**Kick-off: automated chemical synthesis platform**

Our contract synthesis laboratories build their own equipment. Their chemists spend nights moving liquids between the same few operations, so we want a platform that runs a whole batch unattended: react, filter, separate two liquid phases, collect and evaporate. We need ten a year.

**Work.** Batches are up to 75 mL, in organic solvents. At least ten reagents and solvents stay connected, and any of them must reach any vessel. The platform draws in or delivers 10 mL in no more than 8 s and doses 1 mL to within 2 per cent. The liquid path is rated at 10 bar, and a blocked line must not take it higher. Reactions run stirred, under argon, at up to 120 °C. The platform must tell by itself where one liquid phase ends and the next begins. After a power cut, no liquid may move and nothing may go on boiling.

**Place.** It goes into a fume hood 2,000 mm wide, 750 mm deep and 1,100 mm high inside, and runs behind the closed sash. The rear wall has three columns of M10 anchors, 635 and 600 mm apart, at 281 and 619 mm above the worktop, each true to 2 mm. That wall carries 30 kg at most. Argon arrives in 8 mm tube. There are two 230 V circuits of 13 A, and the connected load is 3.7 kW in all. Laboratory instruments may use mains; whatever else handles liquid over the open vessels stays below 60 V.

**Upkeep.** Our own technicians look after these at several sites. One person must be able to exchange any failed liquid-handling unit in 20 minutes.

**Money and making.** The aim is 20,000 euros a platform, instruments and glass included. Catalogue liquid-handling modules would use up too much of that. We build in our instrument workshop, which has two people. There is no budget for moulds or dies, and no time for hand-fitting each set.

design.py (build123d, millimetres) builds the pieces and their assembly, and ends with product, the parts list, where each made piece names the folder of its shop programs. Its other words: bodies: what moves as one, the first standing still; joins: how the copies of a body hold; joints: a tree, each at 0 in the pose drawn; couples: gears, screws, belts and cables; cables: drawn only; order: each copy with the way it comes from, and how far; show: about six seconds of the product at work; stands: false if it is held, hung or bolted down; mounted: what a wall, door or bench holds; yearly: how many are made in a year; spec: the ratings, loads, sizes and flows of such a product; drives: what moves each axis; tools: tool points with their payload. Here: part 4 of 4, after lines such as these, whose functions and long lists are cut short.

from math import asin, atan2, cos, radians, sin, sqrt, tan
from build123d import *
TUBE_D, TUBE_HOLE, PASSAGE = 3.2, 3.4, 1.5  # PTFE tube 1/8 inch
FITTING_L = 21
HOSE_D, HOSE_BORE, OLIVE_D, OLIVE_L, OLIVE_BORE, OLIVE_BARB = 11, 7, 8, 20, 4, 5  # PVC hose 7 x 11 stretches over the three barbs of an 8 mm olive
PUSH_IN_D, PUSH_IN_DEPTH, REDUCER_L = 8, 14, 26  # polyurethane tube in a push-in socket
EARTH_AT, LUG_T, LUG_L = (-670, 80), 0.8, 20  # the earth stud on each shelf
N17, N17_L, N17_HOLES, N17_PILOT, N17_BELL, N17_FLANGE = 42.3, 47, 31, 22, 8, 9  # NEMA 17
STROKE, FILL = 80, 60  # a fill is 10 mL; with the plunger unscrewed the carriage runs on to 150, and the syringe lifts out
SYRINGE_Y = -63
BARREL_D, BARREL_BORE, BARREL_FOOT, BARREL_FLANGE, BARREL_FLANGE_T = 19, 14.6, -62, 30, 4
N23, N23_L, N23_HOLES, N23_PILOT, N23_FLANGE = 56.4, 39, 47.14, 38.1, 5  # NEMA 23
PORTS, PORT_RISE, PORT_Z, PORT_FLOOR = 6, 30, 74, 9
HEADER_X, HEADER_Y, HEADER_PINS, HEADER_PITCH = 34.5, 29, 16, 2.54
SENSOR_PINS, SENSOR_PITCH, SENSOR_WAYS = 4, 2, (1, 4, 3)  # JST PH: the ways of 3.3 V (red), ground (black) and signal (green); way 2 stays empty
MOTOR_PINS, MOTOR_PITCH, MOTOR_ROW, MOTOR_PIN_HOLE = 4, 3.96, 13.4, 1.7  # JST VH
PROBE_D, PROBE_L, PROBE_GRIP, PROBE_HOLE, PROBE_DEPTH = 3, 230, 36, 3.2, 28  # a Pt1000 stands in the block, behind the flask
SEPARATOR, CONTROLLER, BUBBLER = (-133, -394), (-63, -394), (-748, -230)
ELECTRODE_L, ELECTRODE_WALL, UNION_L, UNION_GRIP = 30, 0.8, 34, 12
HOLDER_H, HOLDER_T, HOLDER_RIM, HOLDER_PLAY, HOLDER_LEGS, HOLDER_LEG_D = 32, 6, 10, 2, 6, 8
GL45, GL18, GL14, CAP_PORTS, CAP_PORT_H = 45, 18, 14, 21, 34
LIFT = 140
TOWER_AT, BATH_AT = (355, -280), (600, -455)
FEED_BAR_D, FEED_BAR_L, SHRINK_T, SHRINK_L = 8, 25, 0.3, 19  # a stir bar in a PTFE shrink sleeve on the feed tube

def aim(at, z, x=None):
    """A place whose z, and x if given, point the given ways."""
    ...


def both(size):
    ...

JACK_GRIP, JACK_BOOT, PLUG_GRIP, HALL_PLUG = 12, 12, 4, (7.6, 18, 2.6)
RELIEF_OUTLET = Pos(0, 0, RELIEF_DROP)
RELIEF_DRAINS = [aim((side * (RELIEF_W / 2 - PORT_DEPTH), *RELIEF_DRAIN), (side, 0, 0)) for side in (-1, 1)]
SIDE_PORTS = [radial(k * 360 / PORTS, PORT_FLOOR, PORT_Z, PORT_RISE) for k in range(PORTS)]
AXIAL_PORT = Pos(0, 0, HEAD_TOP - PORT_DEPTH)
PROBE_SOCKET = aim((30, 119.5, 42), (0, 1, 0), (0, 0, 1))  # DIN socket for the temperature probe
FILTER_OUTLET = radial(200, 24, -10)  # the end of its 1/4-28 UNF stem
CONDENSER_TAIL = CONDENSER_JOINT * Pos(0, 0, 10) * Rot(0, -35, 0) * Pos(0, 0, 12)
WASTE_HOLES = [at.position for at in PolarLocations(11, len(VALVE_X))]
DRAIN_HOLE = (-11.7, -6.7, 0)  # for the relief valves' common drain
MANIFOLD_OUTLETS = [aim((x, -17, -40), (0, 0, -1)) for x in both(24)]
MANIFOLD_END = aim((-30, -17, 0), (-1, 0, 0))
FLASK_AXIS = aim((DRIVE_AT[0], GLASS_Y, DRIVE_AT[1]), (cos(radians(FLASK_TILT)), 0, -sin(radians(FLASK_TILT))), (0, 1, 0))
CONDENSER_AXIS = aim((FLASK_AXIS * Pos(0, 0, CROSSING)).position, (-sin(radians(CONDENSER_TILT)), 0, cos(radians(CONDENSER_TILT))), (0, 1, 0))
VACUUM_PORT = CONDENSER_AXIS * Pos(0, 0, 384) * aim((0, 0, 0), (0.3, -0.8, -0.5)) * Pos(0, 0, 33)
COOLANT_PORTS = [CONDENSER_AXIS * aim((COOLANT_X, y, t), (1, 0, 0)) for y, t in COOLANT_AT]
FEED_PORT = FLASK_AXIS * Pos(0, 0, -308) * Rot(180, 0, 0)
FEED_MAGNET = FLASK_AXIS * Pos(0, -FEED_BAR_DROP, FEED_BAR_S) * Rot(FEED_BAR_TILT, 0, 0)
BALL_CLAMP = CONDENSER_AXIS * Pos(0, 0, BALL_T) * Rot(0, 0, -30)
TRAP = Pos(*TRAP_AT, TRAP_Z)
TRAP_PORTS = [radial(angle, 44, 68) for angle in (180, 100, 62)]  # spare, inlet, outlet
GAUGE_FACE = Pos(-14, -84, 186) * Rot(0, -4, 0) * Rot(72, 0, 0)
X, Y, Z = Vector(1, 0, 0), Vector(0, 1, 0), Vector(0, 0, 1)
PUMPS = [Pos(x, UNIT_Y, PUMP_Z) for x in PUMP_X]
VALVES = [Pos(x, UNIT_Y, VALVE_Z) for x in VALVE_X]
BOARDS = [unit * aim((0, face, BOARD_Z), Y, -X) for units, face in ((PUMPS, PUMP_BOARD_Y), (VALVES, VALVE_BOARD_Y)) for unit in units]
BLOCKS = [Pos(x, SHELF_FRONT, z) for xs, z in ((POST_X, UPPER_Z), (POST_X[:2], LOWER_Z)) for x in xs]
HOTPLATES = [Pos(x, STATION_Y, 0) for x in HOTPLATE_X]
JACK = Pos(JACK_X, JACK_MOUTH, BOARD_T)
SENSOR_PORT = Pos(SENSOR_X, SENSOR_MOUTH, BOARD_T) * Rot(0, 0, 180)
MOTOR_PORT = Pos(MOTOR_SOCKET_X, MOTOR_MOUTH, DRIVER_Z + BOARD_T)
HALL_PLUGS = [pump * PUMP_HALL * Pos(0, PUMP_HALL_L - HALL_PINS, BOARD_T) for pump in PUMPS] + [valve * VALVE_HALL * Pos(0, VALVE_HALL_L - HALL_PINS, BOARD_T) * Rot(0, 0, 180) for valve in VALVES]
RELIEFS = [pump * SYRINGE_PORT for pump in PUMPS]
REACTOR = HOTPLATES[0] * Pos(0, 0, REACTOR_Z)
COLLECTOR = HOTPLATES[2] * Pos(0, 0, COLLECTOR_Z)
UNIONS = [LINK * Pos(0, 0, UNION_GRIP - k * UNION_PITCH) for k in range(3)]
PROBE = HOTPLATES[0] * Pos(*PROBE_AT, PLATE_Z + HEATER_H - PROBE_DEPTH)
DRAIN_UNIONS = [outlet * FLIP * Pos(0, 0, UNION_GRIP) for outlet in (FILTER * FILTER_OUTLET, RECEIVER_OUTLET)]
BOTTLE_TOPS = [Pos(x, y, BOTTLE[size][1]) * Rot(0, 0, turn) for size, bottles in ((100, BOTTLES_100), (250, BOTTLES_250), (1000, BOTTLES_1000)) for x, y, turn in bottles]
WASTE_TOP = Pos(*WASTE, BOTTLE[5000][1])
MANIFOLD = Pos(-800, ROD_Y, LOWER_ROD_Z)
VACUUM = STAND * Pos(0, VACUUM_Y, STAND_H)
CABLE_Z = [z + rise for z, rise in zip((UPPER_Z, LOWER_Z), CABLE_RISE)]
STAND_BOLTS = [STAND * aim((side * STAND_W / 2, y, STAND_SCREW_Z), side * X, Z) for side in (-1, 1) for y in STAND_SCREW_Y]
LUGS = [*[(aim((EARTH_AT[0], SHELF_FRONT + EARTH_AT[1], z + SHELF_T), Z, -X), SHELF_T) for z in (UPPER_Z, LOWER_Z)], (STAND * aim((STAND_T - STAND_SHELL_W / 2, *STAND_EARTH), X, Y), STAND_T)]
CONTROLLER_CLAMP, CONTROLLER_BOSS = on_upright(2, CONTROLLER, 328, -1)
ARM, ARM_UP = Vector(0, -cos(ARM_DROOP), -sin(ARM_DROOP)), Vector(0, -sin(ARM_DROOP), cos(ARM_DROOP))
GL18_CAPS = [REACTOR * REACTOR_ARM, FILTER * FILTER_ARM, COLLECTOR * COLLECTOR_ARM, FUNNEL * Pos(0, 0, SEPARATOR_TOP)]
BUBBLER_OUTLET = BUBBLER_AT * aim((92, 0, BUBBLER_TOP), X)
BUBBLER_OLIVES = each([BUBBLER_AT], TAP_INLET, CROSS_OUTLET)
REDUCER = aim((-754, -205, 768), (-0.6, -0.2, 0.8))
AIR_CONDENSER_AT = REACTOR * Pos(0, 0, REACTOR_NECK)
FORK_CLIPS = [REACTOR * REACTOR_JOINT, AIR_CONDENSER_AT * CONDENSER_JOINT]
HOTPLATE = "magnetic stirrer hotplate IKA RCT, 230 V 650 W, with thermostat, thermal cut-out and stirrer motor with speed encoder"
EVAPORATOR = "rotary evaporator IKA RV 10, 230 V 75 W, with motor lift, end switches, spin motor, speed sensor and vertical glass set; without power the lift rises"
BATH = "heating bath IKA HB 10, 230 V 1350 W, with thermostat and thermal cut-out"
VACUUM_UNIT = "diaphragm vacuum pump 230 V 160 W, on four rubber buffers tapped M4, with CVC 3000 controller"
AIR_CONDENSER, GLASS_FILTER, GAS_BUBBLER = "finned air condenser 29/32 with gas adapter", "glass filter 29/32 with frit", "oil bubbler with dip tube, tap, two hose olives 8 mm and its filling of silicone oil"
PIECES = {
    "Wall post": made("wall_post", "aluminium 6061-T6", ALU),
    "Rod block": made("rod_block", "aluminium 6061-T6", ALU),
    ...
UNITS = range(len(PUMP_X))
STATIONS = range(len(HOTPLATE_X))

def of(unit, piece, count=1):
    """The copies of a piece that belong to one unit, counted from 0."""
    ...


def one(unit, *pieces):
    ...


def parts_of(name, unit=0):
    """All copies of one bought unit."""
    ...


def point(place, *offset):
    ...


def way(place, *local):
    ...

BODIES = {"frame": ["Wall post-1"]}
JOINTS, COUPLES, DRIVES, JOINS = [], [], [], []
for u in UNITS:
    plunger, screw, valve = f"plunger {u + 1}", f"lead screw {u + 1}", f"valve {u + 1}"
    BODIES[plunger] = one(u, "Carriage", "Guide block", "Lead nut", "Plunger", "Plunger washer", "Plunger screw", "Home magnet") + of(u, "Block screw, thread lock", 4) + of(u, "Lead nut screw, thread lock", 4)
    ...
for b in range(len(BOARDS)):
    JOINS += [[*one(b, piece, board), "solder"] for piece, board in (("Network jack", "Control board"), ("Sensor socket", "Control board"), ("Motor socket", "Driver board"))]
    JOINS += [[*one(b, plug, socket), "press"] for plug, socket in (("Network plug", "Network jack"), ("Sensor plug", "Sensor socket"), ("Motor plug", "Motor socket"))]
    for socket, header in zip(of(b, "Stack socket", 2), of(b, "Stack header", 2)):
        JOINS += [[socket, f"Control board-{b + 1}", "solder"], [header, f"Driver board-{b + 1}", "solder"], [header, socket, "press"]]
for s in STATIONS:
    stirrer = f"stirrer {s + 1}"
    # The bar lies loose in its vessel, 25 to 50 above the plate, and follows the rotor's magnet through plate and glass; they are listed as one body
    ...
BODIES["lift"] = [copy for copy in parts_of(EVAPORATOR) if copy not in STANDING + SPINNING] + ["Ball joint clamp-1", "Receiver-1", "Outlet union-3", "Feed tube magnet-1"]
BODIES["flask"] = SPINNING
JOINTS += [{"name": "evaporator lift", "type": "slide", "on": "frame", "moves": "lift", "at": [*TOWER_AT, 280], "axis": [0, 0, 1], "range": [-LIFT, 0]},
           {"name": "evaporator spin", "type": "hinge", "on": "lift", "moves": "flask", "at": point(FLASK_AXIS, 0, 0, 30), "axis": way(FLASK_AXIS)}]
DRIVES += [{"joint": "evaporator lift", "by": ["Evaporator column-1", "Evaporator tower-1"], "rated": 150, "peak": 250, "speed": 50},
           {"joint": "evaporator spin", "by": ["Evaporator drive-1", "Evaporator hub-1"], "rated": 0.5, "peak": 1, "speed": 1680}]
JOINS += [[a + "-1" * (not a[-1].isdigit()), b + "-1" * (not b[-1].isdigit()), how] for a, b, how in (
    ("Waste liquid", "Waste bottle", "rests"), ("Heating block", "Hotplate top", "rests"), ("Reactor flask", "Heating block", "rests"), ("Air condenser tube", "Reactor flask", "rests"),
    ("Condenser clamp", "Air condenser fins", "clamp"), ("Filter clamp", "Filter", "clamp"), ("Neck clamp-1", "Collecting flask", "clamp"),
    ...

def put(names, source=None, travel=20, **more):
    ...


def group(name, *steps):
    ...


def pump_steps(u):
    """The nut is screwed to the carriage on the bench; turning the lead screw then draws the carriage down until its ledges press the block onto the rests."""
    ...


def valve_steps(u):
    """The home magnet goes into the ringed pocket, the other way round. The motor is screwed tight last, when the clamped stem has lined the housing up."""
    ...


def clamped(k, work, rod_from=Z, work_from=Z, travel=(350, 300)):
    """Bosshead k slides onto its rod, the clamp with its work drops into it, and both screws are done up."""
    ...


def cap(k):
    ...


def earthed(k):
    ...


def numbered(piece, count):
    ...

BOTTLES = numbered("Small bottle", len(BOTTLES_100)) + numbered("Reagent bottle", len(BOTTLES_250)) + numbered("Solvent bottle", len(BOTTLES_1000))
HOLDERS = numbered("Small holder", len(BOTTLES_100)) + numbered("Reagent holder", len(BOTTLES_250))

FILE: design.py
ORDER = [
    # The post screws stay slack until rods and shelves have lined the blocks up; they are reached from the front.
    put(numbered("Wall post", len(BLOCKS))), put(numbered("Rod block", len(BLOCKS)), -Y), *[put(one(k, "Post screw", "Post washer"), -Y, 70) for k in range(len(BLOCKS))],
    put(["Upper rod-1", "Lower rod-1"], Z), put(numbered("Rod set screw", len(BLOCKS)), -Y),
    group("pump shelf", put("Pump shelf-1"), put(of(0, "Cable clip", len(PUMPS)), Y)), put("@pump shelf", Z),
    group("valve shelf", put("Valve shelf-1"), put(numbered("Valve shelf nut", 2 * len(VALVES)), -Z), put(of(1, "Cable clip", len(VALVES)), Y)), put("@valve shelf", Z),
    put(numbered("Shelf screw, thread lock", 2 * len(BLOCKS)), Z),
    *earthed(0), *earthed(1), put("Argon manifold-1", -X, 80),
    *[step for u in UNITS for step in pump_steps(u) + valve_steps(u)],
    put([f"{piece}-{b + 1}" for piece in ("Network plug", "Motor plug") for b in range(len(BOARDS))], Z), put(numbered("Sensor plug", len(BOARDS)), -Z, 8),
    put(HOLDERS, Z),
    *[step for k in sorted(range(len(BOTTLE_TOPS)), key=lambda k: -BOTTLE_TOPS[k].position.Y)
      for step in (group(f"bottle {k + 1}", put(BOTTLES[k]), put(one(k, "Bottle cap"), Z, 22)), put(f"@bottle {k + 1}", path=[[0, 0, HOLDER_H + 4], [0, -300, 0]]))],

    put("Waste bottle-1", -Y, 200), put("Waste liquid-1", in_place="poured"), put("Waste cap-1", Z, 22),
    group("bubbler", put(parts_of(GAS_BUBBLER)), put("Bubbler clamp-1", -Z, 160), put("Gas cap-1", X, 22)), *clamped(5, "@bubbler", -X, -Y, (120, 90)),
    put("Hose reducer-1", Z), *[put(copy, way(at), OLIVE_L) for copy, at in zip(numbered("Hose tie", 2), BUBBLER_OLIVES)],
    *[step for s in STATIONS for step in (put(parts_of(HOTPLATE, s), Z), group(f"upright {s + 1}", put(one(s, "Upright")), put(one(s, "Upright nut"), -Z, 25)), put(f"@upright {s + 1}", Z))],
    put("Heating block-1", Z), put("Reactor flask-1", Z, 50), put("Stir bar-1", Z, 160), cap(0), put("Temperature probe-1", Z, 35), put("Probe plug-1", Y, 15),
    group("air condenser", put(parts_of(AIR_CONDENSER)), put("Condenser clamp-1", Z, 260)), *clamped(0, "@air condenser"),
    *[put(copy, way(at, 1, 0, 0), 30) for copy, at in zip(numbered("Fork clip", 2), FORK_CLIPS)],
    group("filter", put(parts_of(GLASS_FILTER)), put("Filter clamp-1", -Z, 90), cap(1), put("Outlet union-2", way(FILTER_OUTLET))), *clamped(1, "@filter"), put("Stir bar-2", Z, 160),
    group("collector", put("Collecting flask-1"), put("Neck clamp-1", Z, 90), cap(2)), *clamped(2, "@collector"), put("Stir bar-3", Z, 140),
    group("conductivity", put("Conductivity controller-1"), put("Flat clamp-1", -Z, 40)), *clamped(3, "@conductivity"),
    group("separator", put("Separator-1"), put("Neck clamp-2", Z, 50), cap(3), *[put(copy, -Z) for copy in ("Outlet union-1", "Outlet tube-1", "Tube union-1", "Electrode-1", "Tube union-2", "Electrode-2", "Tube union-3")]),
    *clamped(4, "@separator"),
    group("stand", put("Stand shell-1"), put(numbered("Stand edge trim", 2), -Z), *earthed(2), put("Stand top-1", Z, 40), *[put(copy, way(at)) for copy, at in zip(numbered("Stand screw", 4), STAND_BOLTS)],
          *[put(copy, way(at, 0, 0, -1), 12) for copy, at in zip(numbered("Stand nut", 4), STAND_BOLTS)], put(parts_of(VACUUM_UNIT), Z), put(numbered("Vacuum pump screw, thread lock", 4), -Z)),
    put("@stand", -Y, 250), put(parts_of(EVAPORATOR), -Y, 300), put(parts_of(BATH), -Y, 320),
    put("Feed tube magnet-1", way(FEED_MAGNET)), put("Evaporating flask-1", way(FLASK_AXIS), 75), put("Flask clip-1", way(FLASK_AXIS, 0, 1, 0), 50),
    put("Receiver-1", way(CONDENSER_AXIS, 0, 0, -1), 25), put("Ball joint clamp-1", path=[way(BALL_CLAMP, 0, -45, 0), [0, -80, 0]]), put("Outlet union-3", way(CONDENSER_AXIS, 0, 0, -1)),
    *clamped(6, "Magnet arm-1", X, ARM, (110, 50)),
    group("magnet", put("Neck clamp-3"), put("Lifting magnet-1", ARM)), *clamped(7, "@magnet", ARM, ARM, (80, 80)),
]


# ---- Tubes, hoses and cables


def on(place, offset, heading, body="frame"):
    """A stop of a line: a point and a heading, both given on place."""
    return body, Vector(point(place, *offset)), Vector(way(place, *heading))


def through(place, z, sense=1, body="frame"):
    """A stop on the z axis of place, heading along it or against it."""
    return on(place, (0, 0, z), (0, 0, sense), body)


def line(d, finish, *stops):
    """A stop that is only a point lies on the frame, and takes its heading from its neighbours."""
    spots = [stop[1] if isinstance(stop[0], str) else Vector(stop) for stop in stops]
    route = []
    for k, stop in enumerate(stops):
        around = [(b - a).normalized() for a, b in zip(spots[max(k - 1, 0):k + 1], spots[max(k - 1, 0) + 1:k + 2])]
        body, spot, heading = stop if isinstance(stop[0], str) else ("frame", spots[k], sum(around, Vector()))
        route.append([body, [round(v, 1) for v in spot], [round(v, 3) for v in heading.normalized()]])
    return {"d": d, "finish": finish, "through": route}


def cores(d, colours, first_pitch, last_pitch, stops, last_pins=None):
    """The loose cores of one lead; they fan out to the pins at both ends, in order or to last_pins, counted from the plug's middle. Their twist is left out"""
    lines = []
    for k, colour in enumerate(colours):
        pin, bundle = k - (len(colours) - 1) / 2, Vector(((1, 1, 1), (1, -1, -1), (-1, 1, -1), (-1, -1, 1))[k]) * d * 0.4
        shifts = [Vector(first_pitch) * pin, *[bundle] * (len(stops) - 2), Vector(last_pitch) * (last_pins[k] if last_pins else pin)]
        lines.append(line(d, f"{colour} rubber", *[(body, spot + shift, heading) for (body, spot, heading), shift in zip(stops, shifts)]))
    return lines


def on_olive(root, sense=1, body="frame"):
    """The straight end of a hose that is pushed over an olive: leaving it, or, against its axis, arriving."""
    return [through(root, z, sense, body) for z in (0, OLIVE_L)][::sense]


def from_port(u, k):
    """Out of side port k of valve u, and round to the front of the shelf."""
    valve, side = VALVES[u], 1 if k in (0, 1, 5) else -1
    over = [on(valve, (side * 30, 30, 103), (side, 0, 0.4)), on(valve, (side * 42, 10, 112), (0, -1, 0)), on(valve, (side * 40, -45, 102), (0, -1, -0.4))]
    sideways = [on(valve, (side * 56, -22, 100), (side * 0.3, -1, 0))]
    front = [on(valve, (side * 26, -50, 97), (side * 0.4, -1, 0))]
    return [through(valve * SIDE_PORTS[k], 1), through(valve * SIDE_PORTS[k], FITTING_L + 1), *(sideways, over, over, sideways, front, front)[k]]


def into(cap_place, depth, body="frame"):
    """Through a bored cap, and on down the vessel."""
    return [through(cap_place, 40, -1, body), through(cap_place, 0, -1, body), through(cap_place, -depth, -1, body)]


def to_bottle(u, k, bottle):
    start, mouth = from_port(u, k), BOTTLE_TOPS[bottle] * Pos(CAP_PORTS / 2, 0, CAP_PORT_H - 10)
    a, b = start[-1][1], mouth.position
    return [*start, (0.75 * a.X + 0.25 * b.X, -192, 395), (0.2 * a.X + 0.8 * b.X, min(b.Y, -178) / 2 - 92, b.Z + 95), *into(mouth, b.Z - 10)]


def to_waste(u):
    start, mouth = from_port(u, 4 if u else 3), WASTE_TOP * Pos(WASTE_HOLES[u])
    along = [(start[-1][1].X - 45, -185 - 4 * u, 447 + u), (-585, -205 - 5 * u, 440 + 2 * u)] if u else []
    return [*start, *along, (-650, -250 - 4 * u, 415), *into(mouth, 70)]


PTFE, PVC, GREEN, FLEX, EARTH = "white plastic", "clear", "#14603c rubber", "black rubber", "green-yellow rubber"
REAGENTS = ((0, 4, 3), (0, 2, 0), (0, 1, 4), (1, 2, 5), (1, 1, 1), (2, 2, 11), (2, 1, 2), (3, 2, 6), (4, 2, 7), (4, 1, 8), (5, 2, 10), (5, 1, 9))  # valve, port, bottle
# The dip tubes end a few millimetres from the floor of each flask, clear of the stir bar.
TUBES = [
    *[[through(relief * RELIEF_OUTLET, 1), through(relief * RELIEF_OUTLET, FITTING_L + 6),
       through(valve * AXIAL_PORT, FITTING_L + 2, -1), through(valve * AXIAL_PORT, 1, -1)] for relief, valve in zip(RELIEFS, VALVES)],
    # the relief valves' drains, linked in a row and led down to the waste bottle
    *[[through(left * RELIEF_DRAINS[1], 1), through(left * RELIEF_DRAINS[1], FITTING_L + 1),
       through(right * RELIEF_DRAINS[0], FITTING_L + 1, -1), through(right * RELIEF_DRAINS[0], 1, -1)] for left, right in zip(RELIEFS, RELIEFS[1:])],
    [through(RELIEFS[0] * RELIEF_DRAINS[0], 1), through(RELIEFS[0] * RELIEF_DRAINS[0], FITTING_L + 1), (-640, -205, 565), (-690, -270, 470), *into(WASTE_TOP * Pos(*DRAIN_HOLE), 70)],
    *[[*from_port(u, 0)[:2], through(VALVES[u + 1] * SIDE_PORTS[3], FITTING_L + 1, -1), through(VALVES[u + 1] * SIDE_PORTS[3], 1, -1)] for u in UNITS[:-1]],
    *[to_waste(u) for u in UNITS],
    *[to_bottle(*reagent) for reagent in REAGENTS],
    [*from_port(0, 5), (-470, -215, 425), (-425, -340, 385), (-432, -450, 372), *into(GL18_CAPS[0], 128), on(REACTOR, (13.5, 0, -35), (-0.3, 0, -1))],
    [*from_port(1, 5), (-385, -215, 400), (-376, -330, 220), (-384, -430, 130), (-378, -500, 112), through(DRAIN_UNIONS[0], -UNION_L - 22), through(DRAIN_UNIONS[0], -UNION_L)],
    [*from_port(2, 5), (-290, -230, 440), (-250, -380, 420), (-230, -460, 395), *into(GL18_CAPS[1], 116)],
    [*from_port(3, 5), (-195, -215, 480), (-190, -290, 630), (-165, -350, 672), (-138, -386, 630), *into(GL18_CAPS[3], 60)],
    [*from_port(3, 1), (-185, -215, 400), (-170, -350, 270), (-164, -385, 110), (-149, -390, 50), through(UNIONS[2], -UNION_L - 30), through(UNIONS[2], -UNION_L)],
    [*from_port(4, 5), (-96, -250, 425), (-93, -370, 372), (-78, -420, 352), *into(GL18_CAPS[2], 140), on(COLLECTOR, (-8, 12, -23), -Z)],
    [*from_port(5, 0), (10, -220, 470), (-50, -340, 530), (-48, -420, 556), through(FEED_PORT, 50, -1, "lift"), through(FEED_PORT, 0, -1, "lift"), through(FEED_PORT, -466, -1, "lift"),
     *[through(FEED_MAGNET, z, 1, "lift") for z in both(SHRINK_L)], on(FLASK_AXIS, (0, -43, 224), (0, -1, 0.3), "lift")],
    [*from_port(5, 5), (20, -215, 400), (12, -285, 200), (70, -335, 122), (175, -430, 122), on(DRAIN_UNIONS[1], (0, 20, -UNION_L - 16), -Y, "lift"), through(DRAIN_UNIONS[1], -UNION_L, 1, "lift")],
]


def network(b):
    """From the plug, through the clips behind the shelf and down the hood's left corner to the switch outside."""
    u, row = b % len(PUMPS), b // len(PUMPS)
    plug, lane, layer = BOARDS[b] * JACK * aim((0, JACK_GRIP + JACK_BOOT, 6), Y), 6 * (u % 3), 6 * (u // 3)
    x, z, level = plug.position.X, plug.position.Z, CABLE_Z[row] + layer
    drop = ([(-735, level), (-800 - layer, 618 + layer), (-845 - layer, 540), (-872 - layer, 440), (-876 - layer, 290)], [(-790, level), (-862 - layer, 270)])[row]
    side = -876 + 13 * row - layer
    return [through(plug, 0), on(Pos(x - 23, -44, z + 21), (0, 0, 0), (-1, 0.4, 0)), on(Pos(x - 46, -24, z - 8), (0, 0, 0), -Z), on(Pos(x - 46, -24, level + 34), (0, 0, 0), -Z),
            *[on(Pos(px, -42 + lane, level), (0, 0, 0), -X) for px in (x - 78, -690)], *[(px, -42 + lane, pz) for px, pz in drop], (side, -50 + lane, 140), (side - 8, -150, 34 + lane), (side - 18, -330, 4 + lane)]


def motor_lead(b, motor_back, motor_z):
    unit = (PUMPS + VALVES)[b]
    return [through(BOARDS[b] * MOTOR_PORT * aim((0, 2 * PLUG_GRIP, 4), Y), 0), on(unit, (2, 55, 116), (0.1, 0, 1)), on(unit, (16, 60, 128), (1, 0.5, 0)), on(unit, (28, 70, 108), -Z),
            on(unit, (22, 71, 16), (-0.2, 0, -1)), on(unit, (6, 55, -4), (-0.4, -1, -0.3)), on(unit, (0, 41, motor_z + 15), -Z), on(unit, (0, motor_back, motor_z), -Y)]


def hall_lead(b):
    unit, start = (PUMPS + VALVES)[b], through(HALL_PLUGS[b] * aim((0, HALL_PLUG[1] - 1.3, 1.3), Y), 0)
    arch = [on(unit, (34, 29, 33), (1, 0.1, -1))] if b < len(PUMPS) else [on(unit, (31, 1, 30), (1, 0.3, 0)), on(unit, (40, 14, 23), (0.3, 1, -0.9))]
    return [start, *arch, on(unit, (41, 31, 6), (0, 0.2, -1)), on(unit, (27, 38, -10), (-1, 0.1, 0)), through(BOARDS[b] * SENSOR_PORT * aim((0, PLUG_GRIP, 2.2), Y), 0, -1)]


# Both ends of the condenser's hose ride on the lift, and so does its loop: points and headings
VACUUM_HOSE = (((280, -390, 790), (0.7, 0.45, -0.6)), ((422, -285, 650), (0.35, 0.6, -0.7)), ((402, -196, 545), (-0.6, 0.5, -0.65)), ((280, -163, 455), (-0.7, 0.3, -0.7)))
CAP_TOP = Pos(0, 0, 10)

MAINS = [*[[on(plate, (x0, 120, 24), Y), (x1, -320, 5), (x1, -200, 4), (x1, -10, 4)] for plate, x0, x1 in zip(HOTPLATES, (-30, -50), (-560, -372))],
         [on(HOTPLATES[2], (50, 120, 24), Y), (80, -320, 5), (104, -255, 4), (80, -200, 4), (55, -155, 4), (50, -10, 4)],
         [on(Pos(*TOWER_AT), (0, 85, 12), Y), (360, -120, 4), (360, -10, 4)],
         [on(Pos(*BATH_AT), (0, 140, 12), Y), (520, -282, 4), (450, -250, 4), (445, -10, 4)],
         [on(VACUUM, (0, 80, 50), Y), (603, -28, 250), (603, -25, 60)]]

# Supply rails
#   48 V, 0.6 A (25.5 W, IEEE 802.3at class 4) a port, limited by the PoE+ switch outside the hood: one network cable to each of the twelve control boards
#       it passes a 1 A fuse, and stays on an island of the board: 3000 V in the converter, 1500 V in the jack and a 2.5 mm moat part it from every socket and lead
#   24 V, 0.9 A, from each control board's isolated 30 W converter, through its soft-start switch and over the left strip: the driver board and, by four cores, its stepper;
#       a pump takes up to 4.6 W at its rated force and speed and 5.3 W at its peak, a valve 6.8 W and 14.3 W (17 W at the port), and neither takes any at rest, so the resin stays cool;
#       the switch charges the driver board's 1340 uF with 0.25 A in 0.13 s
#   3.3 V, 0.16 A, from each control board's second converter: microcontroller, Ethernet chip and, by three cores, the home sensor
#   5 V, 0.1 A, over USB from the host: conductivity controller, and by two red wires its electrodes
#   230 V, two circuits of 13 A in the hood: hotplates (650 W each), evaporator (75 W), bath (1350 W), vacuum pump (160 W);
#       each has its own fuse, earth, switch, driver and sensors; the first hotplate reads the heating block's Pt1000 and holds that temperature
# There is no brake, fan, guard or stop button: the robot runs behind the closed sash, and one isolator must cut both the mains and the PoE switch
# Lines hang free, lie in the shelves' clips or are tied to the rods; a point on the frame only says where one lies, and the ties are left out
CABLES = [
    *[line(TUBE_D, PTFE, *stops) for stops in TUBES],
    *[line(5, GREEN, *network(b)) for b in range(len(BOARDS))],
    *[core for b in range(len(BOARDS)) for core in cores(1.3, ("red", "blue", "green", "black"), X * MOTOR_PITCH, X * 1.5, motor_lead(b, *((N17 / 2, 4 - N17_L) if b < len(PUMPS) else (N23 / 2, 5 - N23_L))))],
    *[core for b in range(len(BOARDS)) for core in cores(1.1, ("red", "black", "green"), way(HALL_PLUGS[b], HEADER_PITCH if b < len(PUMPS) else -HEADER_PITCH, 0, 0), way(BOARDS[b], SENSOR_PITCH, 0, 0), hall_lead(b),
                                                       [number - (SENSOR_PINS + 1) / 2 for number in SENSOR_WAYS])],
    # conductivity sensor
    *[line(1.6, "#7a1c28 rubber", on(UNIONS[k], (TUBE_D / 2, 0, UNION_GRIP - UNION_L - ELECTRODE_L / 2), X), (-100 + 8 * k, -400, 205 - 30 * k), through(Pos(CONTROLLER[0] - 6 + 12 * k, CONTROLLER[1], 302), 0)) for k in range(2)],
    line(4, FLEX, through(CONTROLLER_CLAMP, 100), (-35, -385, 456), (8, -365, 415), (28, -352, 300), (72, -345, 120), (84, -420, 6), (74, -660, 2.5)),
    # temperature probe
    line(3, FLEX, through(PROBE, PROBE_L + PROBE_GRIP), (-508, -420, 420), (-496, -400, 402), (-480, -362, 290), (-462, -338, 190), (-478, -312, 66), through(HOTPLATES[0] * PROBE_SOCKET, 26, -1)),
    # vacuum, exhaust, and coolant from the hood's taps
    line(12, "#8e1a16 rubber", *on_olive(VACUUM_PORT * CAP_TOP, 1, "lift"), *[("lift", Vector(at), Vector(to)) for at, to in VACUUM_HOSE], *on_olive(TRAP * TRAP_PORTS[1] * CAP_TOP, -1, "lift")),
    line(12, "#8e1a16 rubber", *on_olive(TRAP * TRAP_PORTS[2] * CAP_TOP, 1, "lift"), (292, -178, 318), (363, -173, 274), (437, -170, 325), on(VACUUM, (-132, -25, 90), X)),
    line(5, PTFE, on(VACUUM, (-112, -90, 112), -Y), (489, -256, 335), (494, -262, 300), on(VACUUM, (-98, -98, 40), X)),
    # the exhaust leaves a port behind the motor, which is left out
    line(28, "#d2561c rubber", on(VACUUM, (108, -30, 134), (1, 0, -0.3)), (796, -182, 308), (818, -186, 205), (800, -150, 50), (770, -30, 16)),
    *[line(HOSE_D, PVC, *on_olive(at * CAP_TOP, 1, "lift"), on(Pos(256, -250, at.position.Z + 4 - 12 * k), (0, 0, 0), (0.4, 1, 0), "lift"), (330 - 14 * k, -125 - 14 * k, 400 - 50 * k), (345 - 14 * k, -80 - 14 * k, 230), (345 - 14 * k, -20, 60))
      for k, at in enumerate(COOLANT_PORTS)],
    # argon: from the hood's outlet to the bubbler's tap; from its cross tube to the reactor, and to the manifold for other users, whose spare outlet shuts itself
    line(PUSH_IN_D, "#23408e rubber", (-732, -10, 600), (-730, -90, 660), (-724, -155, 697), through(REDUCER, -REDUCER_L), through(REDUCER, PUSH_IN_DEPTH - REDUCER_L)),
    line(HOSE_D, PVC, *on_olive(REDUCER), (-808, -199, 852), (-850, -205, 852), (-870, -220, 816), *on_olive(BUBBLER_OLIVES[0], -1)),
    line(PUSH_IN_D, "#23408e rubber", (-885, -330, 338), (-880, -200, 316), *[through(MANIFOLD * MANIFOLD_END, z, -1) for z in (0, -PUSH_IN_DEPTH)]),
    line(HOSE_D, PVC, *on_olive(MANIFOLD * MANIFOLD_OUTLETS[0]), (-822, -205, 188), (-835, -262, 248), (-855, -228, 442), (-876, -230, 655), *on_olive(BUBBLER_OLIVES[1], -1)),
    line(HOSE_D, PVC, *on_olive(BUBBLER_OUTLET * CAP_TOP), (-565, -255, 640), (-585, -305, 530), (-662, -350, 488), (-724, -385, 519), (-742, -410, 593), (-715, -425, 647), (-650, -445, 690), (-585, -472, 706),
         *on_olive(AIR_CONDENSER_AT * CONDENSER_TAIL, -1)),
    # earth, from the hood's terminal to both shelves and the stand
    *[line(3.5, EARTH, on(LUGS[k][0], (LUG_L, 0, 2.3), X), on(LUGS[k][0], (48, 0, 2.3), X), on(LUGS[k][0], (66 + 5 * k, 0, -24), -Z), (-736 - 5 * k, -62, 150), (-736 - 5 * k, -10, 4)) for k in range(2)],
    line(3.5, EARTH, on(LUGS[2][0], (LUG_L, 0, 2.3), X), (474, -40, 20), (460, -10, 4)),
    # mains leads to the hood's sockets, and on them the serial leads from the host (the bath takes its orders from the evaporator); plugs are left out
    *[line(7, FLEX, *stops) for stops in MAINS],
    *[line(4.5, "grey rubber", (body, spot + Z * 6, heading), *[(x, y, z + 6) for x, y, z in rest]) for (body, spot, heading), *rest in MAINS[:4]],
    line(4.5, "grey rubber", on(VACUUM * GAUGE_FACE, (0, 40, -52), -Z), (592, -60, 420), (590, -28, 250), (590, -25, 60)),
]

# One dose goes from a reagent bottle down the backbone into the evaporator: two valves face each other, and one plunger pushes while the next draws.
# Meanwhile the stirrers run, and the evaporator lowers its spinning flask into the bath.
TO_RIGHT, TO_BOTTLE, TO_LEFT, PARKED = (port_number * 360 // PORTS for port_number in (0, 1, 3, 4))
SHOW = []
for step in range(len(PUMPS) + 1):
    valves = {f"valve {u + 1}": {step: TO_LEFT if step else TO_BOTTLE, step - 1: TO_RIGHT}.get(u, PARKED) for u in UNITS}
    plungers = {f"plunger {u + 1}": FILL * (u == step) for u in UNITS}
    for half, (move, seconds) in enumerate(((valves, 0.3), (plungers, 0.7))):
        elapsed = step + (0.3, 1)[half]
        running = {f"stirrer {s + 1}": round(1080 * elapsed) for s in STATIONS} | {"evaporator spin": round(360 * elapsed), "evaporator lift": -round(LIFT * min(elapsed / 3, 1))}
        SHOW.append({"move": move | running, "seconds": seconds})

product = {
    "name": "Automated chemical synthesis robot",
    "yearly": 10,
    "pieces": PIECES,
    "bodies": BODIES,
    "joins": JOINS,
    "joints": JOINTS,
    "couples": COUPLES,
    "drives": DRIVES,
    "cables": CABLES,
    "order": ORDER,
    "show": SHOW,
    "stands": False,
    # The hood's wall holds the posts; the instruments and bottles stand on its worktop.
    "mounted": numbered("Wall post", len(BLOCKS)),
    "tools": [*[{"on": f"Plunger-{u + 1}", "at": point(PUMPS[u], 0, SYRINGE_Y, BARREL_FOOT + 1), "payload_kg": 0.015} for u in UNITS],
              {"on": "Evaporating flask-1", "at": point(FLASK_AXIS, 0, 0, 220), "payload_kg": 0.25}],
    "spec": {"grams": 72000,
             "volts": 230, "watts": 3700, "hot": {**dict.fromkeys(numbered("Hotplate top", len(HOTPLATES)), 310), "Bath pot-1": 180,
                                                  **dict.fromkeys([*numbered("Hotplate case", len(HOTPLATES)), "Bath case-1"], 60)},  # the cases behind their heat shields, an estimate
             "flows": [{"of": "solvent", "bar": 10, "in": point(VALVES[0] * AXIAL_PORT, 0, 0, -1), "out": point(VALVES[0] * SIDE_PORTS[0], 0, 0, -1), "open": {"valve 1": 0}, "shut": {"valve 1": 180 / PORTS}, "bore": 1.4}],
             "work": [{"drive": "plunger 1", "by": "motor", "out": "plunger 1", "travel": STROKE, "newtons": 95, "rated": 115}],
             "loads": [{"on": "Plunger-1", "newtons": 200, "way": [0, 0, 1]}, {"joint": "valve 1", "newton_metres": 0.6}]},
}
